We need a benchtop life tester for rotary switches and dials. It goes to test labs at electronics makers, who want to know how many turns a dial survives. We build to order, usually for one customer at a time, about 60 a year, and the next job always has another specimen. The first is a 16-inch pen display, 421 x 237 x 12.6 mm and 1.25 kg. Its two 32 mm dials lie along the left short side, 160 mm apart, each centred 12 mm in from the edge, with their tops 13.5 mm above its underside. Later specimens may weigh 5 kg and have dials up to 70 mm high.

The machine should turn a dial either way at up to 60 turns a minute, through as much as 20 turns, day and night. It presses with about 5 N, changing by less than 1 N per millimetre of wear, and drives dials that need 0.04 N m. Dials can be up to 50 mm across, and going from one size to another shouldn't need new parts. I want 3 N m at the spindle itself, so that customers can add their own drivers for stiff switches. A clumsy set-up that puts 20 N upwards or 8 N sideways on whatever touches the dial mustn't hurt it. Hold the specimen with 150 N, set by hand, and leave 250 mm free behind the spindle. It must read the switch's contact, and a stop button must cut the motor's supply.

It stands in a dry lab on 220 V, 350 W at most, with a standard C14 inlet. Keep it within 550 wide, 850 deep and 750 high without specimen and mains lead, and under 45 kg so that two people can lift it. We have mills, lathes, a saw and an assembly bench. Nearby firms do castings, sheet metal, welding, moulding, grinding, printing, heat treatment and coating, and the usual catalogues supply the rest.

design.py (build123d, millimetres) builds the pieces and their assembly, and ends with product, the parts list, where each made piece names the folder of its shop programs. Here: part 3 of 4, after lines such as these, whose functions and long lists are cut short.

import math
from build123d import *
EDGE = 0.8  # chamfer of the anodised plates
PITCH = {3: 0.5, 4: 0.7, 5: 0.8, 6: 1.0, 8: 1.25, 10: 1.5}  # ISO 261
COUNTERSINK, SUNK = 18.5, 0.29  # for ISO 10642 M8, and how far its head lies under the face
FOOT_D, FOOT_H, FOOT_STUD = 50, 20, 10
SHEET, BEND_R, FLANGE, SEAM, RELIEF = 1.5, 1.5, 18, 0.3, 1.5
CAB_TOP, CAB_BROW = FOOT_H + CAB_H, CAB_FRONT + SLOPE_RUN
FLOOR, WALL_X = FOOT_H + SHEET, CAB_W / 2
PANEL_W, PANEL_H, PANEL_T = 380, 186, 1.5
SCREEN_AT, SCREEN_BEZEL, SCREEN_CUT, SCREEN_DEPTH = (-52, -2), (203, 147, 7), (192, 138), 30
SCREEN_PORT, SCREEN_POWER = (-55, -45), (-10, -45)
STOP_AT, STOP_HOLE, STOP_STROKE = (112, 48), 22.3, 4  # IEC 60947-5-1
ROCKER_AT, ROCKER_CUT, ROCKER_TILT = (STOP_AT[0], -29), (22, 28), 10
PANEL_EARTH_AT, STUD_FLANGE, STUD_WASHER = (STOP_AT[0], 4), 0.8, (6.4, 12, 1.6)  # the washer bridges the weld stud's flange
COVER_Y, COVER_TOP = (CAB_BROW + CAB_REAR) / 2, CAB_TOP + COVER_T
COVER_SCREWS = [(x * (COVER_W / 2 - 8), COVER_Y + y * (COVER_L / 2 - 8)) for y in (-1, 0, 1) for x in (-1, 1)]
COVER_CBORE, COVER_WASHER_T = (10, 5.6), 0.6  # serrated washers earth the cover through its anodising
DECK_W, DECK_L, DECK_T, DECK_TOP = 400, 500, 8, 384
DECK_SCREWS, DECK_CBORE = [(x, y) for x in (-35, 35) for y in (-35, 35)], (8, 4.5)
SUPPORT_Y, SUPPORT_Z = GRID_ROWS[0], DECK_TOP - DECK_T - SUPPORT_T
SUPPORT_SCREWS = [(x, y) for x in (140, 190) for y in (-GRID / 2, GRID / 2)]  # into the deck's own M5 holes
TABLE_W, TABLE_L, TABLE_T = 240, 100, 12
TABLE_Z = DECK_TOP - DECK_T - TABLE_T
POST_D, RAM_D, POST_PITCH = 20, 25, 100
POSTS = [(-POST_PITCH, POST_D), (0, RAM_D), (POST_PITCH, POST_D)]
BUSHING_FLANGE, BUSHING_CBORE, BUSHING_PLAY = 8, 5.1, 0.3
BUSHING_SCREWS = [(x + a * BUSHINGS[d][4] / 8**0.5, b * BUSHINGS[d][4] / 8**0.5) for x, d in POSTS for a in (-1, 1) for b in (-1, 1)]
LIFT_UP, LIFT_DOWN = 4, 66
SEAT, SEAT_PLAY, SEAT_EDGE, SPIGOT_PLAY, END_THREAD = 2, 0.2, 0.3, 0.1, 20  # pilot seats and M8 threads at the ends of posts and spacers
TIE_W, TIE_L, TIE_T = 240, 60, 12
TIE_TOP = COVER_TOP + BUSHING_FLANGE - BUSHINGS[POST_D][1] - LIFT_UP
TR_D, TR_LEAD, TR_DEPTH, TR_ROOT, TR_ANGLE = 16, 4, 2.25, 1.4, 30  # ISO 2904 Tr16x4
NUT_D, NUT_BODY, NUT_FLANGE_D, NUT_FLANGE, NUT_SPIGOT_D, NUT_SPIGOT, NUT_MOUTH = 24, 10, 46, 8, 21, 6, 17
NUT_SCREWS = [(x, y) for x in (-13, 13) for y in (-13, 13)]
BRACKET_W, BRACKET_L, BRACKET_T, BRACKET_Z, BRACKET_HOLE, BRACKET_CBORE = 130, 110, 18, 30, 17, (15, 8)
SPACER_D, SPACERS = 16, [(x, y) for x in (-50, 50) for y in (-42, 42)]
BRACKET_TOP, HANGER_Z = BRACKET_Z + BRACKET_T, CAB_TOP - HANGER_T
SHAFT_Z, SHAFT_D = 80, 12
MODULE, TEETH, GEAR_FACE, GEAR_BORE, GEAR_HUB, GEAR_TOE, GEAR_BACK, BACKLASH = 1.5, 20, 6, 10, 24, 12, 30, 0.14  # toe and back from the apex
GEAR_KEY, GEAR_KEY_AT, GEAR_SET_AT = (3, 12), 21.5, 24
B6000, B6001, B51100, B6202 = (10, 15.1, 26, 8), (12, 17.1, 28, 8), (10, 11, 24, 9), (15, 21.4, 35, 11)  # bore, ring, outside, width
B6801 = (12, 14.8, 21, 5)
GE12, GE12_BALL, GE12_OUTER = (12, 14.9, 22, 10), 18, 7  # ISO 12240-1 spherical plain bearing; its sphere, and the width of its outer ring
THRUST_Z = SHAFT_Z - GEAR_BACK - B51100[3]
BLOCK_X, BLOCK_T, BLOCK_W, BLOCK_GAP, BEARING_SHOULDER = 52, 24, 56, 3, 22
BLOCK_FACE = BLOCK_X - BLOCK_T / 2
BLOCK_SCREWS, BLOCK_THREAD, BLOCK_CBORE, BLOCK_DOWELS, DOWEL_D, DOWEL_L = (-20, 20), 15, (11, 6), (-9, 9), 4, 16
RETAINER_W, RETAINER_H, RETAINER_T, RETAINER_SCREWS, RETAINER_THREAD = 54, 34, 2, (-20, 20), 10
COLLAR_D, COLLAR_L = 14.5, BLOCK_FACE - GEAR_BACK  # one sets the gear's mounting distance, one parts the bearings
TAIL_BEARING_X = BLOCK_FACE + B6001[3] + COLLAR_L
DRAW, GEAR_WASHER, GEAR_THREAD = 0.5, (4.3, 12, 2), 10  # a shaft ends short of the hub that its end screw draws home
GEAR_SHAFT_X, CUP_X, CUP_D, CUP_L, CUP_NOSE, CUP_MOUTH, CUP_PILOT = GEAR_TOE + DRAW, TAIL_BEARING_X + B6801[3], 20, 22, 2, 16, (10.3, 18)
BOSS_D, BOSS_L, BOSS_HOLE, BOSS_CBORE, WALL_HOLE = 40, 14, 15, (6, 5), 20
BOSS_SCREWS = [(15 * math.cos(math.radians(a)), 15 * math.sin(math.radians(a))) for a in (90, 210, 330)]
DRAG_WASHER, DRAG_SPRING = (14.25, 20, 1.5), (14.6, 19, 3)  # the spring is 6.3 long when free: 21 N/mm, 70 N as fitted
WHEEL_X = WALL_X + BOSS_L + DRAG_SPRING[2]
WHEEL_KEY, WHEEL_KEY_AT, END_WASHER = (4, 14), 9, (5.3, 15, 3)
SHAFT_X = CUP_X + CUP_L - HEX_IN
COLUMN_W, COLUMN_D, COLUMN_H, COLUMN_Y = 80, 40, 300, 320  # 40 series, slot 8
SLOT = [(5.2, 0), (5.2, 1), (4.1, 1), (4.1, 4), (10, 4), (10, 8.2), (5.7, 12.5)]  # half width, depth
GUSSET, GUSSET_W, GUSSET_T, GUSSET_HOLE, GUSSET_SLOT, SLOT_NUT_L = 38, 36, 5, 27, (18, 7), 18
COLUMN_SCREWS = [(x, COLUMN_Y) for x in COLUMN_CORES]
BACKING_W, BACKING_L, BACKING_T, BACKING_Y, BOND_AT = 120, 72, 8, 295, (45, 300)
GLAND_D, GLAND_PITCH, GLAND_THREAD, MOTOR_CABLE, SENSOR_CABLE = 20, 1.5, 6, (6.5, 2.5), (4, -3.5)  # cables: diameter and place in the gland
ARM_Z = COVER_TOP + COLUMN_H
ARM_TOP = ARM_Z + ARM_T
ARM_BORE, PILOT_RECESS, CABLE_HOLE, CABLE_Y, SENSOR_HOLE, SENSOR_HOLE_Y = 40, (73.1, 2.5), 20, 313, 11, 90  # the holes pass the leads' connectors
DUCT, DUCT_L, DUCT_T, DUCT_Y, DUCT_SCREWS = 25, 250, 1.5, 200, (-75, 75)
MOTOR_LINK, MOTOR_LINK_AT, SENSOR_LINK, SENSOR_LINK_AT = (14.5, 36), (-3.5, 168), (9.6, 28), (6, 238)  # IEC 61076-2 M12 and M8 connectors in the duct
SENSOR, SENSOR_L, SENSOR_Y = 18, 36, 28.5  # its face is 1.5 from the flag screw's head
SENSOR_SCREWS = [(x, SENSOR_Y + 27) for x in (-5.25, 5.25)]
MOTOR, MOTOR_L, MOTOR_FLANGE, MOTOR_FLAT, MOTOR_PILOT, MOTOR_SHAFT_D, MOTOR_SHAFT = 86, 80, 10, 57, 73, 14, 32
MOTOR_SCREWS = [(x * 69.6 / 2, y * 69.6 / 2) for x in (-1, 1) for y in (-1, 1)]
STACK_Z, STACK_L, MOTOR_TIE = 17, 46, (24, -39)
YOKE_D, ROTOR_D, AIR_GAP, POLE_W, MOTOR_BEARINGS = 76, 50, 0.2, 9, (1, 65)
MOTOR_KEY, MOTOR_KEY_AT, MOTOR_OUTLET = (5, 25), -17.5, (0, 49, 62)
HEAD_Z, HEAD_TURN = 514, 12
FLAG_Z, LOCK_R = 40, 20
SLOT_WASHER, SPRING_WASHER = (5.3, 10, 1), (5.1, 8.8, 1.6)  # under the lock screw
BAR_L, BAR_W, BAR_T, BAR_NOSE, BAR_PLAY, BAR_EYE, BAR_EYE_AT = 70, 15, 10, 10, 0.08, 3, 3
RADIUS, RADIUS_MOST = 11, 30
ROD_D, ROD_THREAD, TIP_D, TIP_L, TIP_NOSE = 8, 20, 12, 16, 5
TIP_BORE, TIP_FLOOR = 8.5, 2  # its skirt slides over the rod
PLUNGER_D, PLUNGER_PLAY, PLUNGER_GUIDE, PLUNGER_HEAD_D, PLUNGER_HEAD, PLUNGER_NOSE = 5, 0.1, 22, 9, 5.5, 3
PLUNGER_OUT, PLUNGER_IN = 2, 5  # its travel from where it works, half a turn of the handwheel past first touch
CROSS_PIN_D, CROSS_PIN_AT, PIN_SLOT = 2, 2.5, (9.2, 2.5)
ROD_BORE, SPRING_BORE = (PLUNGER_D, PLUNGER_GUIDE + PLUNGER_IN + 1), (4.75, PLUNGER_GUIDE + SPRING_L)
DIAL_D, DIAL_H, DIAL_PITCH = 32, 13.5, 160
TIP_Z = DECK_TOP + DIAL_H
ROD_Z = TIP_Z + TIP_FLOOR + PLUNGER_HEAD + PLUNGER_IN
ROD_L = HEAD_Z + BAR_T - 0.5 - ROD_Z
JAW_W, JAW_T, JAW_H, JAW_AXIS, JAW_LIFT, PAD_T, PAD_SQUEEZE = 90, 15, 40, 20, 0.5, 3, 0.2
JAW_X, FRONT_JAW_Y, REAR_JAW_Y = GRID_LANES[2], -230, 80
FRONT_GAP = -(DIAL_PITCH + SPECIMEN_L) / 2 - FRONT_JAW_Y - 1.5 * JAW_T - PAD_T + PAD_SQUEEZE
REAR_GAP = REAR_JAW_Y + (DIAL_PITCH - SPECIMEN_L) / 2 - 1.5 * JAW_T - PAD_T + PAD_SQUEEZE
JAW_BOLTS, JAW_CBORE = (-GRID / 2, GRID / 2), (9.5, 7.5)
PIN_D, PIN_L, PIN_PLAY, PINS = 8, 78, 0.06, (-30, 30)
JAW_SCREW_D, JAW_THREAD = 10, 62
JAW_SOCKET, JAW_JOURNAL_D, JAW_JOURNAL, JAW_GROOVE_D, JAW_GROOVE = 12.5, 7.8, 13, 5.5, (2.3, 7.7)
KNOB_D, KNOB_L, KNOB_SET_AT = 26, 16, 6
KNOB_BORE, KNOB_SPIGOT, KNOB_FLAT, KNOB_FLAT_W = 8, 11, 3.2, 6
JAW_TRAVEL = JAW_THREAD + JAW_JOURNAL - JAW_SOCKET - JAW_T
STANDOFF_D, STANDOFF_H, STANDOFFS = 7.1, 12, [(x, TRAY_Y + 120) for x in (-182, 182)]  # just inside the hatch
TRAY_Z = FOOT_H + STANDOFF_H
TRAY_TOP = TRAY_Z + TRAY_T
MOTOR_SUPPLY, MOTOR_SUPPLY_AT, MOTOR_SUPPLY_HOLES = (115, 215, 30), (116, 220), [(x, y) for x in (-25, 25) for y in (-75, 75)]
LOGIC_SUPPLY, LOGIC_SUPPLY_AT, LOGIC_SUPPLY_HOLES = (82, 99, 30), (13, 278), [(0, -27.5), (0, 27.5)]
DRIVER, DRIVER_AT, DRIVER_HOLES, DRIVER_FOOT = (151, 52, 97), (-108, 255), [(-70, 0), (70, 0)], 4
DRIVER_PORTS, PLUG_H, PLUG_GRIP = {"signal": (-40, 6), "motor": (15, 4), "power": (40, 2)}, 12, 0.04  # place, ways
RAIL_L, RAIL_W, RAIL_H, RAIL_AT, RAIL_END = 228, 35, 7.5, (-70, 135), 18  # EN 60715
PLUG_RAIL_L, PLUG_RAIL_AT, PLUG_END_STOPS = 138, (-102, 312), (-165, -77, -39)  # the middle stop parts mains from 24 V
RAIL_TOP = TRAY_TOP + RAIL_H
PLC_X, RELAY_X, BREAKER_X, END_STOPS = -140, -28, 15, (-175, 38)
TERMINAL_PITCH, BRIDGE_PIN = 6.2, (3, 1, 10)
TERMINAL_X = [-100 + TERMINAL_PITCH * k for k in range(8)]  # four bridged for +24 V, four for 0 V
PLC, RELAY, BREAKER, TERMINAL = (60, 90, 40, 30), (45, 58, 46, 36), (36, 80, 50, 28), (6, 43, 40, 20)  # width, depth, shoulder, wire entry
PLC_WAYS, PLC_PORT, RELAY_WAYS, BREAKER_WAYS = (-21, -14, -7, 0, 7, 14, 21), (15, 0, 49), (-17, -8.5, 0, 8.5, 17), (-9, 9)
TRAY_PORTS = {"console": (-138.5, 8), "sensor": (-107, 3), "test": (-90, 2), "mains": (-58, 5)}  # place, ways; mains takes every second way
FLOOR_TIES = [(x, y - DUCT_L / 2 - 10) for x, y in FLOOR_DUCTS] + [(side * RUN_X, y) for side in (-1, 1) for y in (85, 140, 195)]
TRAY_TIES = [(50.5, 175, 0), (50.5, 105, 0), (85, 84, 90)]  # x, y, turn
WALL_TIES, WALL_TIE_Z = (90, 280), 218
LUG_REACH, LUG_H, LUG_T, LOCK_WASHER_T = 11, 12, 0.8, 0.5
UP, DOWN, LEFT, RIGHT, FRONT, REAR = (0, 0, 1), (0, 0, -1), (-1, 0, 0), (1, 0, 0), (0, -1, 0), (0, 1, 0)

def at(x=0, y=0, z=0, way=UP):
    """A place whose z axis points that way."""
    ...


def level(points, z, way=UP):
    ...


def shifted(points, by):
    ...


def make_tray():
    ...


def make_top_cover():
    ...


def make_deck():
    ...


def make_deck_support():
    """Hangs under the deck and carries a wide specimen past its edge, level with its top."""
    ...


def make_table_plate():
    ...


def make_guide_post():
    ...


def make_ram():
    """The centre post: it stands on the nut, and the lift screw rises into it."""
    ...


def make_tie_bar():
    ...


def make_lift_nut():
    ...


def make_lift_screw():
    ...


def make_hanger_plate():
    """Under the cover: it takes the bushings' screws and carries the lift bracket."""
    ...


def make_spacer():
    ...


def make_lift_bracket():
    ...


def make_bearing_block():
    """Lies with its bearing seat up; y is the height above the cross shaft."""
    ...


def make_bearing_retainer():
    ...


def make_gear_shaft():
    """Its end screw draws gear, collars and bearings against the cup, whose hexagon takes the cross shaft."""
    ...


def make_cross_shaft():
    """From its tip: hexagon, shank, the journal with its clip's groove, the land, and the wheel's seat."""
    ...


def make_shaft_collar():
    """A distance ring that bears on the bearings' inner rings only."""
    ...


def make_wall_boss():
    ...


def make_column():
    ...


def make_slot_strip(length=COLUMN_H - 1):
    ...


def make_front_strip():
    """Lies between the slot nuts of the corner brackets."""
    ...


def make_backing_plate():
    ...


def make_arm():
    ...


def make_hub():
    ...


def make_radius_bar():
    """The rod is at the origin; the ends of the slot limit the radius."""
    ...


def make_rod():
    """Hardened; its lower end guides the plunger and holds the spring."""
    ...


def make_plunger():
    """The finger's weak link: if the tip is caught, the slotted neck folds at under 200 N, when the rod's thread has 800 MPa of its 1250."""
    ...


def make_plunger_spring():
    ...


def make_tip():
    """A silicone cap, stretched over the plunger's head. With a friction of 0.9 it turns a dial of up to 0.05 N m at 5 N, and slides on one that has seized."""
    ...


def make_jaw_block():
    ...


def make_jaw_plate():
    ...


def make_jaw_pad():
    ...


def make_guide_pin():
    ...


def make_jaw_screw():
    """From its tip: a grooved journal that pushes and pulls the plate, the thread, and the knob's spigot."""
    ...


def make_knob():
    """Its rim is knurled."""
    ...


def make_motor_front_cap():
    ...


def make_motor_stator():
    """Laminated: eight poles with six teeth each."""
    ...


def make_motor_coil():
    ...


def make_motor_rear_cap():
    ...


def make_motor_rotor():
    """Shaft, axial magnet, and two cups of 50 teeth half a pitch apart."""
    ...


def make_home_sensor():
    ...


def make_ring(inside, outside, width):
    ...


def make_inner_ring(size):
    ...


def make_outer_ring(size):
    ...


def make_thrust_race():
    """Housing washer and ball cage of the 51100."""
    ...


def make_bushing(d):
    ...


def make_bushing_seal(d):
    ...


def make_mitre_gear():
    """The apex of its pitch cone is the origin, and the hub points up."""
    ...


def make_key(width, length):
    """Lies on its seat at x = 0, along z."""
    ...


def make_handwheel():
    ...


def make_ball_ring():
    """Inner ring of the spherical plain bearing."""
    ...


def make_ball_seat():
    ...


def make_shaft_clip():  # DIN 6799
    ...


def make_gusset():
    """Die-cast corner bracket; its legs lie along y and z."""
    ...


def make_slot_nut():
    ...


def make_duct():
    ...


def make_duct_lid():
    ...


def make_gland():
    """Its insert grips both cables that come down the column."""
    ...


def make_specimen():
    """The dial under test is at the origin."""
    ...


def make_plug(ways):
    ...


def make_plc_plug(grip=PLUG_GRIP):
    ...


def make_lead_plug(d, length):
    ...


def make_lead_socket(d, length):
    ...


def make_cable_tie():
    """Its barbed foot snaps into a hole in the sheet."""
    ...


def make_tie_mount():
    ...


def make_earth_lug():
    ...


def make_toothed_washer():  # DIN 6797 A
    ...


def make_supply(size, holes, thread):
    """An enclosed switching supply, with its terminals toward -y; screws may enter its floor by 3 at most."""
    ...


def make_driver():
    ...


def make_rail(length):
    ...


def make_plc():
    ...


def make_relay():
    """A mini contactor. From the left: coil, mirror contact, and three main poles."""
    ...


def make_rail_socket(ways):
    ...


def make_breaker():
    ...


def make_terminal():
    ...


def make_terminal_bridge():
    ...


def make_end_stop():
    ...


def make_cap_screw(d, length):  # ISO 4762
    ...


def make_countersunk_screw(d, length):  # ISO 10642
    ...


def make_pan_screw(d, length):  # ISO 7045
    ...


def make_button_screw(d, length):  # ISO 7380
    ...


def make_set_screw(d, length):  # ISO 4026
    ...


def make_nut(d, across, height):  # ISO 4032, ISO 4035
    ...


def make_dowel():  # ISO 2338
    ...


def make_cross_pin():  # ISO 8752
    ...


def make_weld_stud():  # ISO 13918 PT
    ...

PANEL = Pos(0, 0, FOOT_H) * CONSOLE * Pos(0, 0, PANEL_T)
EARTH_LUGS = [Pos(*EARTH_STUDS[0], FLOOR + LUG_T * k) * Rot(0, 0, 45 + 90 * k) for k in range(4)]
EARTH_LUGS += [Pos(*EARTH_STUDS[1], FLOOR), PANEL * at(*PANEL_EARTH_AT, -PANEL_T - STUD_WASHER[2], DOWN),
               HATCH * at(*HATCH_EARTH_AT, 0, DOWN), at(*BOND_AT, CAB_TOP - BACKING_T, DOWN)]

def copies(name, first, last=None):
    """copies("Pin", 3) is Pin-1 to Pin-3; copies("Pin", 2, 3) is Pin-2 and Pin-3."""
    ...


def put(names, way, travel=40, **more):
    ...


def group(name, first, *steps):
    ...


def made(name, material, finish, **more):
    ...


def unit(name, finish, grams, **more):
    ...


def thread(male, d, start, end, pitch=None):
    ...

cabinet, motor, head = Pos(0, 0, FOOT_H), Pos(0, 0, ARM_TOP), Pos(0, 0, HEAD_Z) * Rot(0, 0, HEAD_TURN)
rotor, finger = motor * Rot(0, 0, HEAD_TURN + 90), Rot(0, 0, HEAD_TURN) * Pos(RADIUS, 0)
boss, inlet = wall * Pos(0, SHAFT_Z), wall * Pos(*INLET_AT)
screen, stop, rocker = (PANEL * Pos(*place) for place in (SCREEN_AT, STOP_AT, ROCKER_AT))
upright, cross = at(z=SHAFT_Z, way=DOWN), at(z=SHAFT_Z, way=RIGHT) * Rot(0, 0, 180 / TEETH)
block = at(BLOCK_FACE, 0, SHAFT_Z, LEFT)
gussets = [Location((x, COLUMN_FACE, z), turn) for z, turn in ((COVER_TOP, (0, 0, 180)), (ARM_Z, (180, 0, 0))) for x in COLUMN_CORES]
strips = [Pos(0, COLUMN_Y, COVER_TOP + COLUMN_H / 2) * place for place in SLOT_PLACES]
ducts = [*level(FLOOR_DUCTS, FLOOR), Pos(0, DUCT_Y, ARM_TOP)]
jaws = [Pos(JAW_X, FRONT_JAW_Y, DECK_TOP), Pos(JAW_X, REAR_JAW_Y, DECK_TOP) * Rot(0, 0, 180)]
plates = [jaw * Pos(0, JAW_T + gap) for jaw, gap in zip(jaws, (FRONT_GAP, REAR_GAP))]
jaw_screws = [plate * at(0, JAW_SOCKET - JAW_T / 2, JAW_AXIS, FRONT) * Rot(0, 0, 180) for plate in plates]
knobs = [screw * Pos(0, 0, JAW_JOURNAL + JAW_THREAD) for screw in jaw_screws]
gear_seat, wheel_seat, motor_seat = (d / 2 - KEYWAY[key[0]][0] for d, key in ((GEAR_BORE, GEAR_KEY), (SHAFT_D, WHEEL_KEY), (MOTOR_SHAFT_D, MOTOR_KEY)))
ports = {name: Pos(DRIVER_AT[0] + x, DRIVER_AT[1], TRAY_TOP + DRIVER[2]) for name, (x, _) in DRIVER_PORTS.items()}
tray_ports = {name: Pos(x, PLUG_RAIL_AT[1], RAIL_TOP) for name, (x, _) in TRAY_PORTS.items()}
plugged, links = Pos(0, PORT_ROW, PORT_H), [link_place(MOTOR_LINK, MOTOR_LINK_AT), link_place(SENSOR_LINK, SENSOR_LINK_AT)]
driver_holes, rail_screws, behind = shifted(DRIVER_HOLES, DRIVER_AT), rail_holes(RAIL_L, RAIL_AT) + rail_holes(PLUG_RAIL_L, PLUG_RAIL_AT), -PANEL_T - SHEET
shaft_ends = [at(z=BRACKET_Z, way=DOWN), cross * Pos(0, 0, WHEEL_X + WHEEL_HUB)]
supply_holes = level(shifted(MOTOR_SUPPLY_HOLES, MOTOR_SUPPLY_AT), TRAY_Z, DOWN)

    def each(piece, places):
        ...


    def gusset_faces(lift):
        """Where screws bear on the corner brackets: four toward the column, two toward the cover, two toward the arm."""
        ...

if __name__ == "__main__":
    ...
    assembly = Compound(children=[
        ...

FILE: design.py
        PANEL * at(*PANEL_EARTH_AT, -PANEL_T, DOWN) * make_weld_stud(),  # Weld stud-1
        PANEL * at(*PANEL_EARTH_AT, -PANEL_T, DOWN) * make_ring(*STUD_WASHER),  # Stud washer-1
        *each(make_earth_lug(), EARTH_LUGS),  # Earth lug
        *each(make_toothed_washer(), [lug * Pos(0, 0, LUG_T) for lug in EARTH_LUGS[3:]] + supply_holes),  # Toothed washer
        *each(make_nut(4, 7, 3.2), [lug * Pos(0, 0, LUG_T + LOCK_WASHER_T) for lug in EARTH_LUGS[3:-1]]),  # Earth nut
        EARTH_LUGS[-1] * Pos(0, 0, LUG_T + LOCK_WASHER_T) * make_pan_screw(4, 8),  # Earth screw-1
        Pos(0, 0, TRAY_Z) * make_tray(),  # Tray-1
        *each(make_pan_screw(4, 8), level(STANDOFFS, TRAY_TOP)),  # Tray screw
        Pos(*MOTOR_SUPPLY_AT, TRAY_TOP) * make_supply(MOTOR_SUPPLY, MOTOR_SUPPLY_HOLES, 4),  # Supply 48 V-1
        *each(make_pan_screw(4, 5), [p * Pos(0, 0, LOCK_WASHER_T) for p in supply_holes]),  # Supply screw M4
        Pos(*LOGIC_SUPPLY_AT, TRAY_TOP) * make_supply(LOGIC_SUPPLY, LOGIC_SUPPLY_HOLES, 3),  # Supply 24 V-1
        *each(make_pan_screw(3, 4), level(shifted(LOGIC_SUPPLY_HOLES, LOGIC_SUPPLY_AT), TRAY_Z, DOWN)),  # Supply screw M3
        Pos(*DRIVER_AT, TRAY_TOP) * make_driver(),  # Stepper driver-1
        *each(make_pan_screw(4, 8), level(driver_holes, TRAY_TOP + DRIVER_FOOT)),  # Driver screw
        ports["signal"] * make_plug(DRIVER_PORTS["signal"][1]),  # Plug 6 way-1
        ports["motor"] * make_plug(DRIVER_PORTS["motor"][1]),  # Plug 4 way-1
        *each(make_plug(2), [ports["power"], screen * at(*SCREEN_POWER, -SCREEN_DEPTH, DOWN), tray_ports["test"] * plugged]),  # Plug 2 way
        Pos(*RAIL_AT, TRAY_TOP) * make_rail(RAIL_L),  # DIN rail-1
        Pos(*PLUG_RAIL_AT, TRAY_TOP) * make_rail(PLUG_RAIL_L),  # Short rail-1
        tray_ports["console"] * make_rail_socket(TRAY_PORTS["console"][1]),  # Console socket-1
        tray_ports["sensor"] * make_rail_socket(TRAY_PORTS["sensor"][1]),  # Socket 3 way-1
        tray_ports["test"] * make_rail_socket(TRAY_PORTS["test"][1]),  # Socket 2 way-1
        tray_ports["mains"] * make_rail_socket(TRAY_PORTS["mains"][1]),  # Feed socket-1
        tray_ports["console"] * plugged * make_plug(TRAY_PORTS["console"][1]),  # Console plug-1
        tray_ports["sensor"] * plugged * make_plug(TRAY_PORTS["sensor"][1]),  # Plug 3 way-1
        tray_ports["mains"] * plugged * make_plug(TRAY_PORTS["mains"][1]),  # Feed plug-1
        *each(make_pan_screw(4, 6), level(rail_screws, TRAY_TOP + 1)),  # Rail screw
        Pos(PLC_X, RAIL_AT[1], RAIL_TOP) * make_plc(),  # PLC-1
        Pos(PLC_X, RAIL_AT[1], RAIL_TOP) * Pos(*PLC_PORT) * make_plc_plug(),  # PLC plug-1
        Pos(RELAY_X, RAIL_AT[1], RAIL_TOP) * make_relay(),  # Relay-1
        Pos(BREAKER_X, RAIL_AT[1], RAIL_TOP) * make_breaker(),  # Breaker-1
        *each(make_terminal(), [Pos(x, RAIL_AT[1], RAIL_TOP) for x in TERMINAL_X]),  # Terminal
        *each(make_terminal_bridge(), [Pos(x + 1.5 * TERMINAL_PITCH, RAIL_AT[1], RAIL_TOP + TERMINAL[2]) for x in TERMINAL_X[::4]]),  # Terminal bridge
        *each(make_end_stop(), [Pos(x, y, RAIL_TOP) for y, stops in ((RAIL_AT[1], END_STOPS), (PLUG_RAIL_AT[1], PLUG_END_STOPS)) for x in stops]),  # Rail end stop
        *each(make_cable_tie(), level(FLOOR_TIES, FLOOR) + [Pos(x, y, TRAY_TOP) * Rot(0, 0, turn) for x, y, turn in TRAY_TIES]),  # Cable tie
        *each(make_tie_mount(), [at(WALL_X - SHEET, y, WALL_TIE_Z, LEFT) * Rot(0, 0, 90) for y in WALL_TIES]),  # Tie mount
        *each(make_duct(), ducts),  # Cable duct
        *each(make_duct_lid(), ducts),  # Duct lid
        *each(make_pan_screw(4, 6), [d * Pos(0, y, DUCT_T) for d in ducts for y in DUCT_SCREWS]),  # Duct screw
        at(*links[0], FRONT) * make_lead_plug(*MOTOR_LINK),  # Phase plug-1
        at(*links[0], REAR) * Rot(0, 0, 180) * make_lead_socket(*MOTOR_LINK),  # Phase socket-1
        at(*links[1], FRONT) * make_lead_plug(*SENSOR_LINK),  # Home plug-1
        at(*links[1], REAR) * Rot(0, 0, 180) * make_lead_socket(*SENSOR_LINK),  # Home socket-1
        Pos(0, 0, CAB_TOP) * make_top_cover(),  # Top cover-1
        *each(make_ring(5.3, 9, COVER_WASHER_T), level(COVER_SCREWS, COVER_TOP - COVER_CBORE[1])),  # Cover washer
        *each(make_cap_screw(5, 8), level(COVER_SCREWS, COVER_TOP - COVER_CBORE[1] + COVER_WASHER_T)),  # Cover screw
        *each(make_bushing(POST_D), [Pos(x, 0, COVER_TOP) for x, _ in POSTS[::2]]),  # Post bushing
        *each(make_bushing_seal(POST_D), [Pos(x, 0, COVER_TOP + BUSHING_FLANGE - 3) for x, _ in POSTS[::2]]),  # Post wiper
        Pos(0, 0, COVER_TOP) * make_bushing(RAM_D),  # Ram bushing-1
        Pos(0, 0, COVER_TOP + BUSHING_FLANGE - 3) * make_bushing_seal(RAM_D),  # Ram wiper-1
        *each(make_cap_screw(5, 20), level(BUSHING_SCREWS, COVER_TOP + BUSHING_FLANGE - BUSHING_CBORE)),  # Bushing screw
        Pos(0, 0, HANGER_Z) * make_hanger_plate(),  # Hanger plate-1
        *each(make_spacer(), level(SPACERS, BRACKET_TOP - SEAT)),  # Spacer
        *each(make_countersunk_screw(8, 25), level(SPACERS, CAB_TOP - SUNK)),  # Hanger screw
        *each(make_cap_screw(8, 25), level(SPACERS, BRACKET_Z + BRACKET_CBORE[1], DOWN)),  # Bracket screw
        Pos(0, 0, BRACKET_Z) * make_lift_bracket(),  # Lift bracket-1
        Pos(0, 0, BRACKET_Z) * make_outer_ring(B6000),  # Screw bearing outer-1
        Pos(0, 0, BRACKET_Z) * make_inner_ring(B6000),  # Screw bearing inner-1
        Pos(0, 0, THRUST_Z) * make_thrust_race(),  # Thrust bearing race-1
        upright * Pos(0, 0, GEAR_BACK) * make_ring(B51100[0], B51100[2], 2.5),  # Thrust bearing washer-1
        Pos(0, 0, BRACKET_Z) * make_lift_screw(),  # Lift screw-1
        *each(make_ring(*END_WASHER), shaft_ends),  # End washer
        *each(make_pan_screw(5, 12), [end * Pos(0, 0, END_WASHER[2]) for end in shaft_ends]),  # End screw
        *each(make_mitre_gear(), [upright, cross]),  # Mitre gear
        *each(make_key(*GEAR_KEY), [p * Pos(gear_seat, 0, GEAR_KEY_AT) for p in (upright, cross)]),  # Gear key
        *each(make_set_screw(4, 5), [p * at(gear_seat + GEAR_KEY[0] + 5, 0, GEAR_SET_AT, RIGHT) for p in (upright, cross)]),  # Gear set screw
        block * make_bearing_block(),  # Bearing block-1
        *each(make_dowel(), [Pos(BLOCK_X, y, BRACKET_TOP - DOWEL_L / 2) for y in BLOCK_DOWELS]),  # Dowel
        *each(make_cap_screw(6, 25), [at(BLOCK_X, y, BRACKET_Z + BLOCK_CBORE[1], DOWN) for y in BLOCK_SCREWS]),  # Block screw
        block * make_bearing_retainer(),  # Bearing retainer-1
        *each(make_pan_screw(4, 10), [block * Pos(x, 0, RETAINER_T) for x in RETAINER_SCREWS]),  # Retainer screw
        cross * Pos(0, 0, BLOCK_FACE) * make_outer_ring(B6001),  # Shaft bearing outer-1
        cross * Pos(0, 0, TAIL_BEARING_X) * make_outer_ring(B6801),  # Tail bearing outer-1
        boss * Pos(0, 0, GE12[3] / 2) * make_ball_seat(),  # Wall bearing outer-1
        cross * Pos(0, 0, BLOCK_FACE) * make_inner_ring(B6001),  # Shaft bearing inner-1
        cross * Pos(0, 0, TAIL_BEARING_X) * make_inner_ring(B6801),  # Tail bearing inner-1
        boss * Pos(0, 0, GE12[3] / 2) * make_ball_ring(),  # Wall bearing inner-1
        cross * Pos(0, 0, GEAR_SHAFT_X) * make_gear_shaft(),  # Gear shaft-1
        cross * at(z=GEAR_TOE, way=DOWN) * make_ring(*GEAR_WASHER),  # Gear washer-1
        cross * at(z=GEAR_TOE - GEAR_WASHER[2], way=DOWN) * make_button_screw(4, 10),  # Gear screw-1
        cross * Pos(0, 0, SHAFT_X) * make_cross_shaft(),  # Cross shaft-1
        *each(make_shaft_collar(), [cross * Pos(0, 0, x - COLLAR_L) for x in (BLOCK_FACE, TAIL_BEARING_X)]),  # Shaft collar
        cross * at(z=WALL_X, way=DOWN) * make_shaft_clip(),  # Shaft clip-1
        boss * make_wall_boss(),  # Wall boss-1
        *each(make_cap_screw(3, 16), [boss * p for p in level(BOSS_SCREWS, BOSS_L - BOSS_CBORE[1])]),  # Boss screw
        boss * at(z=BOSS_L, way=DOWN) * make_ring(*DRAG_WASHER),  # Drag washer-1
        cross * at(z=WHEEL_X, way=DOWN) * make_ring(*DRAG_SPRING),  # Drag spring-1
        cross * Pos(0, 0, WHEEL_X) * make_handwheel(),  # Handwheel-1
        cross * Pos(wheel_seat, 0, WHEEL_X + WHEEL_KEY_AT) * make_key(*WHEEL_KEY),  # Wheel key-1
        Pos(0, 0, TIE_TOP) * make_tie_bar(),  # Tie bar-1
        Pos(0, 0, TIE_TOP) * make_lift_nut(),  # Lift nut-1
        *each(make_cap_screw(4, 16), level(NUT_SCREWS, TIE_TOP + NUT_FLANGE)),  # Flange screw
        *each(make_guide_post(), [Pos(x, 0, TIE_TOP - SEAT) for x, _ in POSTS[::2]]),  # Guide post
        *each(make_cap_screw(8, 25), [at(x, 0, TIE_TOP - TIE_T, DOWN) for x, _ in POSTS[::2]]),  # Post screw
        Pos(0, 0, TIE_TOP + NUT_FLANGE) * make_ram(),  # Ram-1
        Pos(0, 0, TABLE_Z) * make_table_plate(),  # Table plate-1
        *each(make_countersunk_screw(8, 25), [Pos(x, 0, TABLE_Z + TABLE_T - SUNK) for x, _ in POSTS]),  # Table screw
        Pos(0, 0, DECK_TOP - DECK_T) * make_deck(),  # Deck-1
        *each(make_cap_screw(4, 12), level(DECK_SCREWS, DECK_TOP - DECK_CBORE[1])),  # Deck screw
        Pos(0, SUPPORT_Y, SUPPORT_Z) * make_deck_support(),  # Deck support-1
        *each(make_cap_screw(5, 16), level(shifted(SUPPORT_SCREWS, (0, SUPPORT_Y)), SUPPORT_Z, DOWN)),  # Support screw
        *each(make_jaw_block(), jaws),  # Jaw block
        *each(make_cap_screw(5, 40), [j * Pos(x, 0, JAW_H - JAW_CBORE[1]) for j in jaws for x in JAW_BOLTS]),  # Jaw bolt
        *each(make_jaw_plate(), [p * Pos(0, 0, JAW_LIFT) for p in plates]),  # Jaw plate
        *each(make_jaw_pad(), [p * at(0, JAW_T / 2, (JAW_H + JAW_LIFT - EDGE) / 2, REAR) for p in plates]),  # Jaw pad

        *each(make_guide_pin(), [p * at(x, JAW_T / 2, JAW_AXIS, FRONT) for p in plates for x in PINS]),  # Guide pin
        *each(make_set_screw(5, 12), [p * Pos(x, 0, JAW_AXIS + (PIN_D - PIN_PLAY) / 2 + 12) for p in plates for x in PINS]),  # Pin set screw
        *each(make_set_screw(5, 12), [p * Pos(0, 0, JAW_AXIS + JAW_GROOVE_D / 2 + 0.1 + 12) for p in plates]),  # Keeper screw
        *each(make_jaw_screw(), jaw_screws),  # Jaw screw
        *each(make_knob(), knobs),  # Knob
        *each(make_set_screw(4, 8), [k * at(KNOB_FLAT + 8, 0, KNOB_SET_AT, RIGHT) for k in knobs]),  # Knob set screw
        Pos(0, 0, DECK_TOP) * make_specimen(),  # Specimen-1
        Pos(0, COLUMN_Y, COVER_TOP) * make_column(),  # Column-1
        *each(make_front_strip(), strips[:2]),  # Front strip
        *each(make_slot_strip(), strips[2:]),  # Slot strip
        Pos(0, 0, CAB_TOP - BACKING_T) * make_backing_plate(),  # Backing plate-1
        at(0, CABLE_Y, CAB_TOP - BACKING_T, DOWN) * make_gland(),  # Cable gland-1
        *each(make_cap_screw(8, 35), level(COLUMN_SCREWS, CAB_TOP - BACKING_T, DOWN)),  # Column screw
        *each(make_gusset(), gussets),  # Corner bracket
        *each(make_slot_nut(), [g * at(0, -SLOT[3][1], GUSSET_HOLE, REAR) for g in gussets]),  # Slot nut
        *each(make_ring(6.4, 18, 1.6), gusset_faces(0)),  # Corner washer
        *each(make_cap_screw(6, 16), gusset_faces(1.6)[:4] + gusset_faces(1.6)[6:]),  # Corner screw
        *each(make_cap_screw(6, 25), gusset_faces(1.6)[4:6]),  # Base screw
        Pos(0, 0, ARM_Z) * make_arm(),  # Arm-1
        *each(make_cap_screw(8, 30), level(COLUMN_SCREWS, ARM_TOP)),  # Arm screw
        Pos(0, SENSOR_Y, ARM_Z) * make_home_sensor(),  # Home sensor-1
        *each(make_pan_screw(3, 20), level(SENSOR_SCREWS, ARM_Z - 14, DOWN)),  # Sensor screw
        motor * make_motor_front_cap(),  # Motor front cap-1
        motor * make_motor_stator(),  # Motor stator-1
        *each(make_motor_coil(), [motor * Rot(0, 0, 45 * k) for k in range(8)]),  # Motor coil
        motor * make_motor_rear_cap(),  # Motor rear cap-1
        *each(make_pan_screw(4, 70), [motor * Rot(0, 0, 90 * k) * at(*MOTOR_TIE, 5, DOWN) for k in range(4)]),  # Motor tie
        *each(make_outer_ring(B6202), [motor * Pos(0, 0, z) for z in MOTOR_BEARINGS]),  # Motor bearing outer
        *each(make_inner_ring(B6202), [motor * Pos(0, 0, z) for z in MOTOR_BEARINGS]),  # Motor bearing inner
        motor * Pos(0, 0, MOTOR_BEARINGS[1] + B6202[3]) * make_ring(28, 34.6, 0.5),  # Motor wave washer-1
        rotor * make_motor_rotor(),  # Motor rotor-1
        *each(make_cap_screw(5, 20), level(MOTOR_SCREWS, ARM_TOP + MOTOR_FLANGE)),  # Motor screw
        rotor * Pos(motor_seat, 0, MOTOR_KEY_AT) * make_key(*MOTOR_KEY),  # Hub key-1
        head * make_hub(),  # Hub-1
        head * at(0, motor_seat + MOTOR_KEY[0] + 5, FLAG_Z, REAR) * make_set_screw(4, 5),  # Hub set screw-1
        head * at(-MOTOR_SHAFT_D / 2 - 16, 0, FLAG_Z, LEFT) * make_cap_screw(4, 16),  # Flag screw-1
        finger * Pos(0, 0, HEAD_Z) * make_radius_bar(),  # Radius bar-1
        head * at(-LOCK_R, way=DOWN) * make_ring(*SLOT_WASHER),  # Slot washer-1
        head * at(-LOCK_R, 0, -SLOT_WASHER[2], DOWN) * make_ring(*SPRING_WASHER),  # Spring washer-1
        head * at(-LOCK_R, 0, -SLOT_WASHER[2] - SPRING_WASHER[2], DOWN) * make_cap_screw(5, 20),  # Lock screw-1
        finger * Pos(0, 0, ROD_Z) * make_rod(),  # Rod-1
        finger * at(z=HEAD_Z, way=DOWN) * Rot(0, 0, 30) * make_nut(8, 13, 6.8),  # Rod nut-1
        finger * Pos(0, 0, ROD_Z + PLUNGER_GUIDE) * make_plunger_spring(),  # Plunger spring-1
        finger * Pos(0, 0, TIP_Z + TIP_FLOOR) * make_plunger(),  # Plunger-1
        finger * at(-ROD_D / 2, 0, ROD_Z + CROSS_PIN_AT, RIGHT) * make_cross_pin(),  # Cross pin-1
        finger * Pos(0, 0, TIP_Z) * make_tip(),  # Tip-1
    ])

    OUT = tuple(Plane(PANEL).z_dir)
    IN = tuple(-v for v in OUT)
    BAR_WAY, KEY_WAY = tuple(Plane(head).x_dir), tuple(Plane(head).y_dir)
    ALU, PAINT, ANODISED = "aluminium 6061-T6", "#efede0 paint", "aluminium"
    STEPPER = "hybrid stepper motor NEMA 34, 86 x 80, 4.5 N m, 4.2 A, 1.8 degrees"
    SCREEN = "touchscreen HMI 7 inch, 24 V 7 W, RS-422"
    E_STOP, MAINS_SWITCH = "emergency stop push button 22 mm, latching mushroom 40", "rocker switch KCD4, 2-pole, 250 V 16 A"
    SWIVEL = "spherical plain bearing GE12C, 12 x 22 x 10"
    JAW_TURN = 360 / PITCH[JAW_SCREW_D]
    TOUCH = 360 * PLUNGER_OUT / TR_LEAD  # where the handwheel stands when the dial first meets the tip
    SIDES = (("front", 1, FRONT_JAW_Y, FRONT_GAP, REAR, FRONT), ("rear", 2, REAR_JAW_Y, REAR_GAP, FRONT, REAR))  # name, copy, place, gap, inward, outward
    MOTOR_PARTS = ["Motor front cap-1", "Motor stator-1", "Motor rear cap-1", "Motor wave washer-1", "Motor rotor-1", *copies("Motor coil", 8), *copies("Motor tie", 4),
                   *copies("Motor bearing outer", 2), *copies("Motor bearing inner", 2)]
    ON_RAIL = ["PLC-1", "Relay-1", "Breaker-1", *copies("Terminal", 8), *copies("Rail end stop", 2)]
    ON_SHORT_RAIL = ["Console socket-1", "Socket 3 way-1", "Socket 2 way-1", "Feed socket-1", *copies("Rail end stop", 3, 5)]
    TRAY_PLUGS = ["Console plug-1", "Plug 3 way-1", "Plug 2 way-3", "Feed plug-1"]
    JAW_PARTS = {n: [f"Jaw plate-{n}", f"Jaw pad-{n}", f"Keeper screw-{n}", *copies("Guide pin", 2 * n - 1, 2 * n), *copies("Pin set screw", 2 * n - 1, 2 * n)] for n in (1, 2)}
    KNOB_PARTS = {n: [f"Jaw screw-{n}", f"Knob-{n}", f"Knob set screw-{n}"] for n in (1, 2)}
    EMPTIED = {"specimen": 230}  # the jaws close further only without it
    STANDARD = {
        "Clinch nut M5": "CLINCH M5", "Clinch nut M4": "CLINCH M4", "Clinch nut M3": "CLINCH M3", "Standoff": "STANDOFF M4x12", "Earth stud": "STUD M4x12",
        "Foot nut": "ISO4032 M8", "Rod nut": "ISO4032 M8", "Earth nut": "ISO4032 M4", "Inlet nut": "ISO4032 M3", "Socket nut": "ISO4035 M8x0.75",
        "Hatch screw": "ISO7045 M4x6", "Tray screw": "ISO7045 M4x8", "Rail screw": "ISO7045 M4x6", "Duct screw": "ISO7045 M4x6", "Earth screw": "ISO7045 M4x8",
        "Panel screw": "ISO7045 M5x6", "Screen screw": "ISO7045 M4x20", "Supply screw M4": "ISO7045 M4x5", "Supply screw M3": "ISO7045 M3x4",
        "Driver screw": "ISO7045 M4x8", "Retainer screw": "ISO7045 M4x10", "End screw": "ISO7045 M5x12", "Sensor screw": "ISO7045 M3x20",
        "Inlet screw": "ISO10642 M3x8", "Hanger screw": "ISO10642 M8x25", "Table screw": "ISO10642 M8x25",
        "Cover screw": "ISO4762 M5x8", "Bushing screw": "ISO4762 M5x20", "Motor screw": "ISO4762 M5x20", "Lock screw": "ISO4762 M5x20", "Jaw bolt": "ISO4762 M5x40",
        "Bracket screw": "ISO4762 M8x25", "Post screw": "ISO4762 M8x25", "Arm screw": "ISO4762 M8x30", "Column screw": "ISO4762 M8x35",
        "Block screw": "ISO4762 M6x25", "Base screw": "ISO4762 M6x25", "Corner screw": "ISO4762 M6x16", "Boss screw": "ISO4762 M3x16",
        "Flange screw": "ISO4762 M4x16", "Deck screw": "ISO4762 M4x12", "Support screw": "ISO4762 M5x16",
        "Gear set screw": "ISO4026 M4x5", "Hub set screw": "ISO4026 M4x5", "Gear screw": "ISO7380 M4x10", "Shaft clip": "DIN6799 9",
        "Knob set screw": "ISO4026 M4x8", "Pin set screw": "ISO4026 M5x12", "Keeper screw": "ISO4026 M5x12", "Dowel": "ISO2338 4x16",
        "Stud washer": "ISO7089 M6", "Slot washer": "ISO7089 M5",
        "Screw bearing outer": "BEARING 6000", "Screw bearing inner": "BEARING 6000", "Shaft bearing outer": "BEARING 6001", "Shaft bearing inner": "BEARING 6001",
        "Tail bearing outer": "BEARING 6801", "Tail bearing inner": "BEARING 6801",
    }

    def jaw_steps(side, n, _place, _gap, inward, outward):
        pair = (2 * n - 1, 2 * n)
        return [
            group(f"{side} plate", f"Jaw plate-{n}", put(copies("Guide pin", *pair), outward), put(copies("Pin set screw", *pair), UP), put(f"Jaw pad-{n}", inward)),
            group(f"{side} jaw", f"Jaw block-{n}", put(f"Jaw screw-{n}", outward, 60), put(f"@{side} plate", inward, 80), put(f"Keeper screw-{n}", UP),
                  put(f"Knob-{n}", outward), put(f"Knob set screw-{n}", (outward[1], 0, 0))),
            put(f"@{side} jaw", outward), put(copies("Jaw bolt", *pair), UP, 55),
        ]

    product = {
        "name": "MK-KG-1D switch rotation life tester",
        "yearly": 60,
        "pieces": {
            **made("Tub", "steel DC01", PAINT), **made("Console front", "steel DC01", PAINT), **made("Rear wall", "steel DC01", PAINT),
            **made("Rear hatch", "steel DC01", PAINT), **made("Tray", "galvanised steel DX51D", "zinc steel"),
            **made("Control plate", "stainless steel 304", "stainless steel"),
            **made("Top cover", ALU, ANODISED), **made("Deck", ALU, ANODISED), **made("Deck support", ALU, ANODISED), **made("Table plate", ALU, ANODISED), **made("Hanger plate", ALU, ANODISED),
            **made("Spacer", ALU, ANODISED), **made("Lift bracket", ALU, ANODISED), **made("Bearing block", ALU, ANODISED), **made("Wall boss", ALU, ANODISED),
            **made("Guide post", "hardened shaft steel", "chrome"), **made("Ram", "hardened shaft steel", "chrome"), **made("Cross shaft", "steel C45", "steel"),
            **made("Tie bar", "structural steel S355", "zinc steel"), **made("Backing plate", "mild steel S235", "zinc steel"), **made("Bearing retainer", "galvanised steel DX51D", "zinc steel"),
            **made("Lift screw", "steel C45", "steel"), **made("Lift nut", "phosphor bronze", "bronze"), **made("Shaft collar", "free-cutting steel 11SMnPb30", "blackened steel"),
            **made("Column", "aluminium 6063-T6", ANODISED), **made("Front strip", "PVC", "#0b6fce plastic"), **made("Slot strip", "PVC", "#0b6fce plastic"),
            **made("Arm", ALU, ANODISED), **made("Hub", ALU, ANODISED),
            **made("Radius bar", ALU, ANODISED, threads=[thread(False, ROD_D, (0, 0, 0), (0, 0, BAR_T))]),
            **made("Rod", "stainless steel 420", "stainless steel", threads=[thread(True, ROD_D, (0, 0, ROD_L), (0, 0, ROD_L - ROD_THREAD))]),
            **made("Plunger", "brass C360", "brass"), **made("Plunger spring", "spring steel", "steel"), **made("Gear shaft", "steel C45", "steel"),
            **made("Jaw block", ALU, ANODISED, threads=[thread(False, JAW_SCREW_D, (0, -JAW_T / 2, JAW_AXIS), (0, JAW_T / 2, JAW_AXIS))]),
            **made("Jaw screw", "free-cutting steel 11SMnPb30", "blackened steel", threads=[thread(True, JAW_SCREW_D, (0, 0, JAW_JOURNAL), (0, 0, JAW_JOURNAL + JAW_THREAD))]),
            **made("Jaw plate", ALU, ANODISED), **made("Jaw pad", "rubber NBR", "black rubber"), **made("Guide pin", "stainless steel 303", "stainless steel"), **made("Knob", ALU, ANODISED),
            **{name: {"bought": size, **({"finish": "stainless steel"} if size.startswith(("ISO4762", "ISO10642")) else {})} for name, size in STANDARD.items()},
            "Flag screw": {"bought": "ISO4762 M4x16", "finish": "blackened steel"},  # carbon steel, for the sensor's full range
            "Tip": unit("silicone round end cap 8.5 x 12 x 16, 60 Shore A", "white plastic", 1, material="silicone"),
            "Cross pin": unit("spring pin ISO 8752 2x8", "stainless steel", 0.1),
            "Wall bearing outer": unit(SWIVEL, "steel", 9), "Wall bearing inner": unit(SWIVEL, "steel", 8),
            "Drag washer": unit("polymer thrust washer 14 x 20 x 1.5", "black plastic", 0.3, material="PA6"),
            "Motor front cap": unit(STEPPER, "black paint", 200), "Motor stator": unit(STEPPER, "black paint", 950), "Motor rear cap": unit(STEPPER, "black paint", 180),
            "Motor coil": unit(STEPPER, "copper", 28), "Motor rotor": unit(STEPPER, "steel", 630), "Motor tie": unit(STEPPER, "zinc steel", 7),
            "Motor bearing outer": unit(STEPPER, "steel", 30), "Motor bearing inner": unit(STEPPER, "steel", 15), "Motor wave washer": unit(STEPPER, "blackened steel", 1),
            "Home sensor": unit("inductive proximity sensor SN04-N, NPN, 24 V", "#7fa650 plastic", 25),
            "Post bushing": unit("flanged linear ball bushing LMK20LUU", "steel", 250), "Post wiper": unit("flanged linear ball bushing LMK20LUU", "black plastic", 1),
            "Ram bushing": unit("flanged linear ball bushing LMK25UU", "steel", 300), "Ram wiper": unit("flanged linear ball bushing LMK25UU", "black plastic", 1),
            "Thrust bearing race": unit("thrust ball bearing 51100", "steel", 12), "Thrust bearing washer": unit("thrust ball bearing 51100", "steel", 7),
            "Mitre gear": unit("straight bevel gear, module 1.5, 20 teeth, bore 10 with keyway", "blackened steel", 58, material="steel C45",
                               threads=[thread(False, 4, (GEAR_HUB / 2, 0, GEAR_SET_AT), (6.4, 0, GEAR_SET_AT))]),
            "Handwheel": unit("dished handwheel 70, bore 12 H7 with keyway", "chrome", 220),
            "Gear key": unit("parallel key DIN 6885 A 3x3x12", "steel", 1), "Wheel key": unit("parallel key DIN 6885 A 4x4x14", "steel", 2),
            "Drag spring": unit("crest-to-crest wave spring with shim ends, for shaft 14, free 6.3, 70 N at 3", "blackened steel", 1, material="spring steel"),
            "Hub key": unit("parallel key DIN 6885 A 5x5x25", "steel", 5), "Gear washer": unit("hardened washer 4.3 x 12 x 2", "blackened steel", 1.5),
            "End washer": unit("hardened washer 5.3 x 15 x 3", "blackened steel", 3.6), "Corner washer": unit("large washer ISO 7093, 6.4 x 18", "zinc steel", 3),
            "Corner bracket": unit("die-cast corner bracket, 40 series", "aluminium", 42),
            "Slot nut": unit("T-slot nut M6, slot 8", "zinc steel", 16, threads=[thread(False, 6, (0, 0, 2), (0, 0, -6.5))]),
            "Cable duct": unit("slotted wiring duct 25 x 25 x 250", "white plastic", 32), "Duct lid": unit("wiring duct cover 25 x 250", "white plastic", 14),
            "Cable gland": unit("cable gland M20x1.5, nickel-plated brass, two-hole insert", "chrome", 28, threads=[thread(True, GLAND_D, (0, 0, 0), (0, 0, -GLAND_THREAD), GLAND_PITCH)]),
            "Foot": unit("rubber machine foot 50 x 20 with stud M8x10", "black rubber", 65, threads=[thread(True, 8, (0, 0, 0), (0, 0, FOOT_STUD))]),
            "Touchscreen": unit(SCREEN, "#343b45 plastic", 520), "Screen glass": unit(SCREEN, "#5d6266 plastic", 40),
            "Screen clamp": unit("panel mounting clamp M4", "zinc steel", 4, threads=[thread(False, 4, (0, 0, 0), (0, 0, 4))]),
            "Screen plug": unit("D-sub plug, 9 way", "grey plastic", 18), "PLC plug": unit("mini-DIN plug, 8 way", "black plastic", 6),
            "Plug 6 way": unit("keyed terminal plug, 6 way, 12 A", "green plastic", 10),
            "Plug 4 way": unit("keyed terminal plug, 4 way, 12 A", "green plastic", 7), "Plug 2 way": unit("keyed terminal plug, 2 way, 12 A", "green plastic", 4),
            "Console plug": unit("keyed terminal plug, 8 way, 12 A", "green plastic", 14), "Console socket": unit("rail terminal socket, 8 way, 12 A", "green plastic", 30),
            "Plug 3 way": unit("keyed terminal plug, 3 way, 12 A", "green plastic", 5), "Socket 3 way": unit("rail terminal socket, 3 way, 12 A", "green plastic", 12),
            "Socket 2 way": unit("rail terminal socket, 2 way, 12 A", "green plastic", 9),
            "Feed plug": unit("keyed terminal plug with cable grip, 3 way, pitch 10, 250 V 12 A", "orange plastic", 9),
            "Feed socket": unit("rail terminal socket, 3 way with leading earth, pitch 10, 250 V 12 A", "orange plastic", 18),
            "Phase plug": unit("cable connector M12, T-coded, 4 pins, 12 A", "black plastic", 15), "Phase socket": unit("cable connector M12, T-coded, 4 sockets, 12 A", "black plastic", 15),
            "Home plug": unit("cable connector M8, 3 pins", "black plastic", 6), "Home socket": unit("cable connector M8, 3 sockets", "black plastic", 6),
            "Rocker plug": unit("insulated receptacle connector 4 x 6.3 with cable grip, 250 V", "white plastic", 8),
            "Inlet boot": unit("insulating terminal boot, right-angled, with three receptacles", "black plastic", 8),
            "Cable tie": unit("push-mount cable tie for hole 4.8", "white plastic", 1, material="PA6"), "Tie mount": unit("self-adhesive mount 19 x 19 with cable tie", "white plastic", 1.5, material="PA6"),
            "Tray stud": unit("self-clinching keyhole standoff 5.4 x 12", "stainless steel", 2),
            "Stop button body": unit(E_STOP, "black plastic", 15, threads=[thread(True, 22, (0, 0, 0), (0, 0, -22), 1)]), "Stop button": unit(E_STOP, "#e0121c plastic", 15),
            "Stop ring nut": unit("ring nut M22x1", "black plastic", 2, threads=[thread(False, 22, (0, 0, 0), (0, 0, 6), 1)]),
            "Stop contact block": unit("switch contact block, 2 NC, 24 V 3 A", "grey plastic", 25),
            "Power switch": unit(MAINS_SWITCH, "black plastic", 11), "Power rocker": unit(MAINS_SWITCH, "#b3121a plastic", 3),
            "Mains inlet": unit("appliance inlet IEC C14, 250 V, with fuse T 4 A", "black plastic", 20),
            "Red socket": unit("panel socket 4 mm, red", "red plastic", 4, threads=[thread(True, 8, (0, 0, 0), (0, 0, -10), 0.75)]),
            "Black socket": unit("panel socket 4 mm, black", "black plastic", 4, threads=[thread(True, 8, (0, 0, 0), (0, 0, -10), 0.75)]),
            "Earth lug": unit("crimp ring terminal M4, angled", "tin", 1), "Toothed washer": unit("toothed lock washer DIN 6797 A 4.3", "zinc steel", 0.1),
            "Weld stud": unit("weld stud ISO 13918 PT M4x12", "stainless steel", 1, material="stainless steel 304", threads=[thread(True, 4, (0, 0, STUD_FLANGE), (0, 0, 12))]),
            "Cover washer": unit("serrated safety washer 5.3 x 9", "zinc steel", 0.2), "Spring washer": unit("spring lock washer DIN 7980, 5.1 x 8.8", "stainless steel", 0.4),
            "Supply 48 V": unit("enclosed power supply LRS-200-48, 220 V to 48 V 4.4 A", "aluminium", 660, threads=[thread(False, 4, (*p, 0), (*p, 6)) for p in MOTOR_SUPPLY_HOLES]),
            "Supply 24 V": unit("enclosed power supply LRS-50-24, 220 V to 24 V 2.2 A", "aluminium", 230, threads=[thread(False, 3, (*p, 0), (*p, 6)) for p in LOGIC_SUPPLY_HOLES]),
            "Stepper driver": unit("stepper driver DM860, 24 to 80 V, 7.2 A peak", "black paint", 510),
            "PLC": unit("PLC FX1S-14MT-D, 24 V 7 W, 8 inputs, 6 transistor outputs", "light grey plastic", 220),
            "Relay": unit("mini contactor LP1K0901BD3, 3 poles 20 A (making 110 A), NC mirror contact, coil 24 V with diode", "light grey plastic", 225),
            "Breaker": unit("circuit breaker C6, 2-pole, 250 V", "white plastic", 200),
            "Terminal": unit("rail terminal block 2.5 mm2", "grey plastic", 8), "Terminal bridge": unit("plug-in bridge for terminal blocks, 4 way", "red plastic", 3),
            "Rail end stop": unit("snap-on end stop for DIN rail", "grey plastic", 7),
            "DIN rail": unit("DIN rail 35 x 7.5 x 228", "zinc steel", 82), "Short rail": unit("DIN rail 35 x 7.5 x 138", "zinc steel", 50),
            "Specimen": unit("pen display 16 inch, unplugged", "#17181a plastic", 1250, prop=True),
        },
        "bodies": {
            "frame": ["Tub-1"],
            "head": ["Motor rotor-1", *copies("Motor bearing inner", 2), "Hub key-1", "Hub-1", "Hub set screw-1", "Flag screw-1"],
            "finger": ["Radius bar-1", "Rod-1", "Rod nut-1", "Cross pin-1", "Plunger spring-1"],
            "plunger": ["Plunger-1", "Tip-1"],
            "lock screw": ["Lock screw-1", "Spring washer-1", "Slot washer-1"],
            "cross shaft": ["Gear shaft-1", "Mitre gear-2", "Gear key-2", "Gear set screw-2", "Gear washer-1", "Gear screw-1", "Shaft bearing inner-1", "Tail bearing inner-1", *copies("Shaft collar", 2),
                            "Cross shaft-1", "Wall bearing inner-1", "Shaft clip-1", "Drag spring-1", "Handwheel-1", "Wheel key-1", "End washer-2", "End screw-2"],
            "lift screw": ["Lift screw-1", "Mitre gear-1", "Gear key-1", "Gear set screw-1", "Thrust bearing washer-1", "Screw bearing inner-1", "End washer-1", "End screw-1"],
            "deck": ["Deck-1", "Table plate-1", "Ram-1", "Tie bar-1", "Lift nut-1", *copies("Guide post", 2), *copies("Post screw", 2), *copies("Flange screw", 4),
                     *copies("Table screw", 3), *copies("Deck screw", 4), "Deck support-1", *copies("Support screw", 4), *copies("Jaw block", 2), *copies("Jaw bolt", 4)],
            "specimen": ["Specimen-1"],
            **{f"{side} jaw": JAW_PARTS[n] for side, n, *_ in SIDES},
            **{f"{side} knob": KNOB_PARTS[n] for side, n, *_ in SIDES},
            "stop button": ["Stop button-1"],
            "rocker": ["Power rocker-1"],
        },
        "joins": [
            *[[a, "Tub-1", "weld"] for a in ("Console front-1", "Rear wall-1")],  # TIG corner seams, ground flush
            ["Weld stud-1", "Control plate-1", "weld"],
            # clinched: the sheet flows into a groove under a serrated shoulder
            *[[a, "Tub-1", "press"] for a in (*copies("Clinch nut M5", 3, 4), *copies("Clinch nut M4", 7, 10), *copies("Clinch nut M3", 3), *copies("Standoff", 2), *copies("Tray stud", 2), *copies("Earth stud", 2))],
            ["Earth stud-3", "Rear hatch-1", "press"],
            *[[a, "Console front-1", "press"] for a in copies("Clinch nut M5", 2) + copies("Clinch nut M5", 7, 10)],
            *[[a, "Rear wall-1", "press"] for a in copies("Clinch nut M5", 5, 6) + copies("Clinch nut M4", 6)],
            *[[a, "Tray-1", "press"] for a in copies("Clinch nut M4", 11, 16)],
            *[[a, "DIN rail-1", "snap"] for a in ON_RAIL], *[[a, "Short rail-1", "snap"] for a in ON_SHORT_RAIL],
            *[[a, "Tub-1", "snap"] for a in copies("Cable tie", 8)], *[[a, "Tray-1", "snap"] for a in copies("Cable tie", 9, 11)],
            *[[a, "Tub-1", "glue"] for a in copies("Tie mount", 2)],
            *[[f"Duct lid-{n}", f"Cable duct-{n}", "snap"] for n in (1, 2, 3)],
            ["Power switch-1", "Control plate-1", "snap"], ["Stop contact block-1", "Stop button body-1", "snap"],
            # plugs and bridges are held by their spring contacts and pull out by hand
            *[[a, "Stepper driver-1", "press"] for a in ("Plug 6 way-1", "Plug 4 way-1", "Plug 2 way-1")],
            ["Plug 2 way-2", "Touchscreen-1", "press"], ["Screen plug-1", "Touchscreen-1", "press"], ["PLC plug-1", "PLC-1", "press"],
            *[[a, b, "press"] for a, b in zip(TRAY_PLUGS, ON_SHORT_RAIL)], ["Rocker plug-1", "Power switch-1", "press"], ["Inlet boot-1", "Mains inlet-1", "press"],
            *[[f"{name} plug-1", f"{name} socket-1", "press"] for name in ("Phase", "Home")],
            *[[f"Terminal bridge-{k // 4 + 1}", name, "press"] for k, name in enumerate(copies("Terminal", 8))],
            *[[f"{name} socket-1", "Cable duct-3", "rests"] for name in ("Phase", "Home")],
            ["Tip-1", "Plunger-1", "press"], ["Cross pin-1", "Rod-1", "press"],
            ["Screw bearing outer-1", "Lift bracket-1", "press"], ["Wall bearing outer-1", "Wall boss-1", "press"],
            *[[f"{name} wiper-{n}", f"{name} bushing-{n}", "press"] for name, n in (("Post", 1), ("Post", 2), ("Ram", 1))],
            *[[f"Jaw pad-{n}", f"Jaw plate-{n}", "glue"] for n in (1, 2)],
            *[[f"Keeper screw-{n}", f"Jaw plate-{n}", "glue"] for n in (1, 2)],  # thread locker: the tip stays clear of the groove's floor
            # thread locker on the screws that turn or shake
            ["End screw-1", "Lift screw-1", "glue"], ["End screw-2", "Cross shaft-1", "glue"], ["Gear screw-1", "Gear shaft-1", "glue"],
            ["Hub set screw-1", "Hub-1", "glue"], ["Flag screw-1", "Hub-1", "glue"],
            *[[f"{screw} set screw-{n}", f"{hub}-{n}", "glue"] for screw, hub in (("Gear", "Mitre gear"), ("Knob", "Knob")) for n in (1, 2)],
            *[[a, "Arm-1", "glue"] for a in copies("Motor screw", 4) + copies("Sensor screw", 2)],
        ],
        "joints": [
            {"name": "spindle", "type": "hinge", "on": "frame", "moves": "head", "at": [0, 0, ARM_TOP], "axis": UP, "range": [-7200, 7200]},  # the controller's range; the head itself turns without end
            {"name": "radius lock", "type": "screw", "on": "head", "moves": "lock screw", "at": list((head * Pos(-LOCK_R, 0)).position), "axis": DOWN, "pitch": PITCH[5], "range": [0, 10 * 360], "comes_out": True},
            {"name": "radius", "type": "slide", "on": "head", "moves": "finger", "at": [0, 0, HEAD_Z + BAR_T / 2], "axis": BAR_WAY, "range": [-RADIUS, RADIUS_MOST - RADIUS],
             "after": {"radius lock": 180}, "holds_by": ["Slot washer-1", "Radius bar-1"]},
            {"name": "plunger", "type": "slide", "on": "finger", "moves": "plunger", "at": list((finger * Pos(0, 0, ROD_Z)).position), "axis": UP, "range": [-PLUNGER_OUT, PLUNGER_IN],
             "after": {"handwheel": TOUCH}, "holds_by": "load"},  # its spring presses it on the dial
            {"name": "handwheel", "type": "hinge", "on": "frame", "moves": "cross shaft", "at": [BLOCK_X, 0, SHAFT_Z], "axis": RIGHT, "range": [-360 * LIFT_UP / TR_LEAD, 360 * LIFT_DOWN / TR_LEAD],
             "after": {"plunger": LIFT_UP},  # the rising dial pushes the plunger back
             "holds_by": ["Drag spring-1", "Drag washer-1"]},
            {"name": "lift screw", "type": "hinge", "on": "frame", "moves": "lift screw", "at": [0, 0, THRUST_Z], "axis": UP},
            {"name": "lift", "type": "slide", "on": "frame", "moves": "deck", "at": [0, 0, COVER_TOP], "axis": UP, "range": [-LIFT_DOWN, LIFT_UP]},
            *[{"name": f"{side} jaw", "type": "slide", "on": "deck", "moves": f"{side} jaw", "at": [JAW_X, y, DECK_TOP + JAW_AXIS], "axis": inward, "range": [-gap, JAW_TRAVEL - gap],
               "after": EMPTIED} for side, _, y, gap, inward, _ in SIDES],
            *[{"name": f"{side} knob", "type": "screw", "on": "deck", "moves": f"{side} knob", "at": [JAW_X, y, DECK_TOP + JAW_AXIS], "axis": inward, "pitch": PITCH[JAW_SCREW_D],
               "range": [-gap * JAW_TURN, (JAW_TRAVEL - gap) * JAW_TURN], "after": EMPTIED} for side, _, y, gap, inward, _ in SIDES],
            # the specimen is clamped; with both knobs and the handwheel turned back once, it can be pushed out between the pads
            {"name": "specimen", "type": "slide", "on": "deck", "moves": "specimen", "at": [JAW_X, -DIAL_PITCH / 2, DECK_TOP], "axis": RIGHT, "range": [0, EMPTIED["specimen"]],
             "comes_out": True, "lifts_off": True, "after": {"front knob": -360, "rear knob": -360, "handwheel": 360}, "holds_by": ["Jaw pad-1", "Specimen-1"]},
            {"name": "stop", "type": "slide", "on": "frame", "moves": "stop button", "at": list(stop.position), "axis": IN, "range": [0, STOP_STROKE], "holds_by": ["Stop button-1", "Stop button body-1"]},
            {"name": "power", "type": "hinge", "on": "frame", "moves": "rocker", "at": list(rocker.position), "axis": RIGHT, "range": [0, 2 * ROCKER_TILT], "holds_by": ["Power rocker-1", "Power switch-1"]},
        ],
        "couples": [
            {"follows": "lift screw", "drive": "handwheel", "ratio": 1, "between": ["Mitre gear-1", "Mitre gear-2"]},
            {"follows": "lift", "drive": "lift screw", "ratio": -TR_LEAD / 360, "between": ["Lift nut-1", "Lift screw-1"]},
        ],
        "springs": [{"copy": "Plunger spring-1", "from": ["finger", list((finger * Pos(0, 0, ROD_Z + SPRING_BORE[1])).position)],
                     "to": ["plunger", list((finger * Pos(0, 0, ROD_Z + PLUNGER_GUIDE)).position)]}],
        "loops": [{"between": [f"{side} jaw", f"{side} knob"], "at": list(jaw_screws[n - 1].position), "axis": inward} for side, n, _, _, inward, _ in SIDES],  # the screw's journal in its plate
        "stops": [
            {"joint": "plunger", "at": -PLUNGER_OUT, "between": ["Plunger-1", "Cross pin-1"]},
            {"joint": "plunger", "at": PLUNGER_IN, "between": ["Plunger-1", "Rod-1"]},
            {"joint": "lift", "at": LIFT_UP, "between": ["Tie bar-1", "Post bushing-1"]},
            {"joint": "lift", "at": -LIFT_DOWN, "between": ["Lift nut-1", "Lift screw-1"]},
            *[{"joint": "radius", "at": end, "between": ["Radius bar-1", "Lock screw-1"]} for end in (-RADIUS, RADIUS_MOST - RADIUS)],
            *[{"joint": f"{side} knob", "at": -gap * JAW_TURN, "between": [f"Jaw plate-{n}", f"Jaw block-{n}"]} for side, n, _, gap, *_ in SIDES],
            *[{"joint": f"{side} knob", "at": (JAW_TRAVEL - gap) * JAW_TURN, "between": [f"Knob-{n}", f"Jaw block-{n}"]} for side, n, _, gap, *_ in SIDES],
        ],
        "drives": [{"joint": "spindle", "by": ["Motor stator-1", "Motor rotor-1"], "rated": 3, "peak": 4.5, "speed": 360}],  # direct drive; the peak is the holding torque
        "tools": [{"on": "Tip-1", "at": list((finger * Pos(0, 0, TIP_Z)).position), "payload_kg": 0.5}],  # the finger carries nothing: its spring presses the tip on the dial with 5 N
        "carries": [{"on": ["Deck-1"], "newtons": 50}],
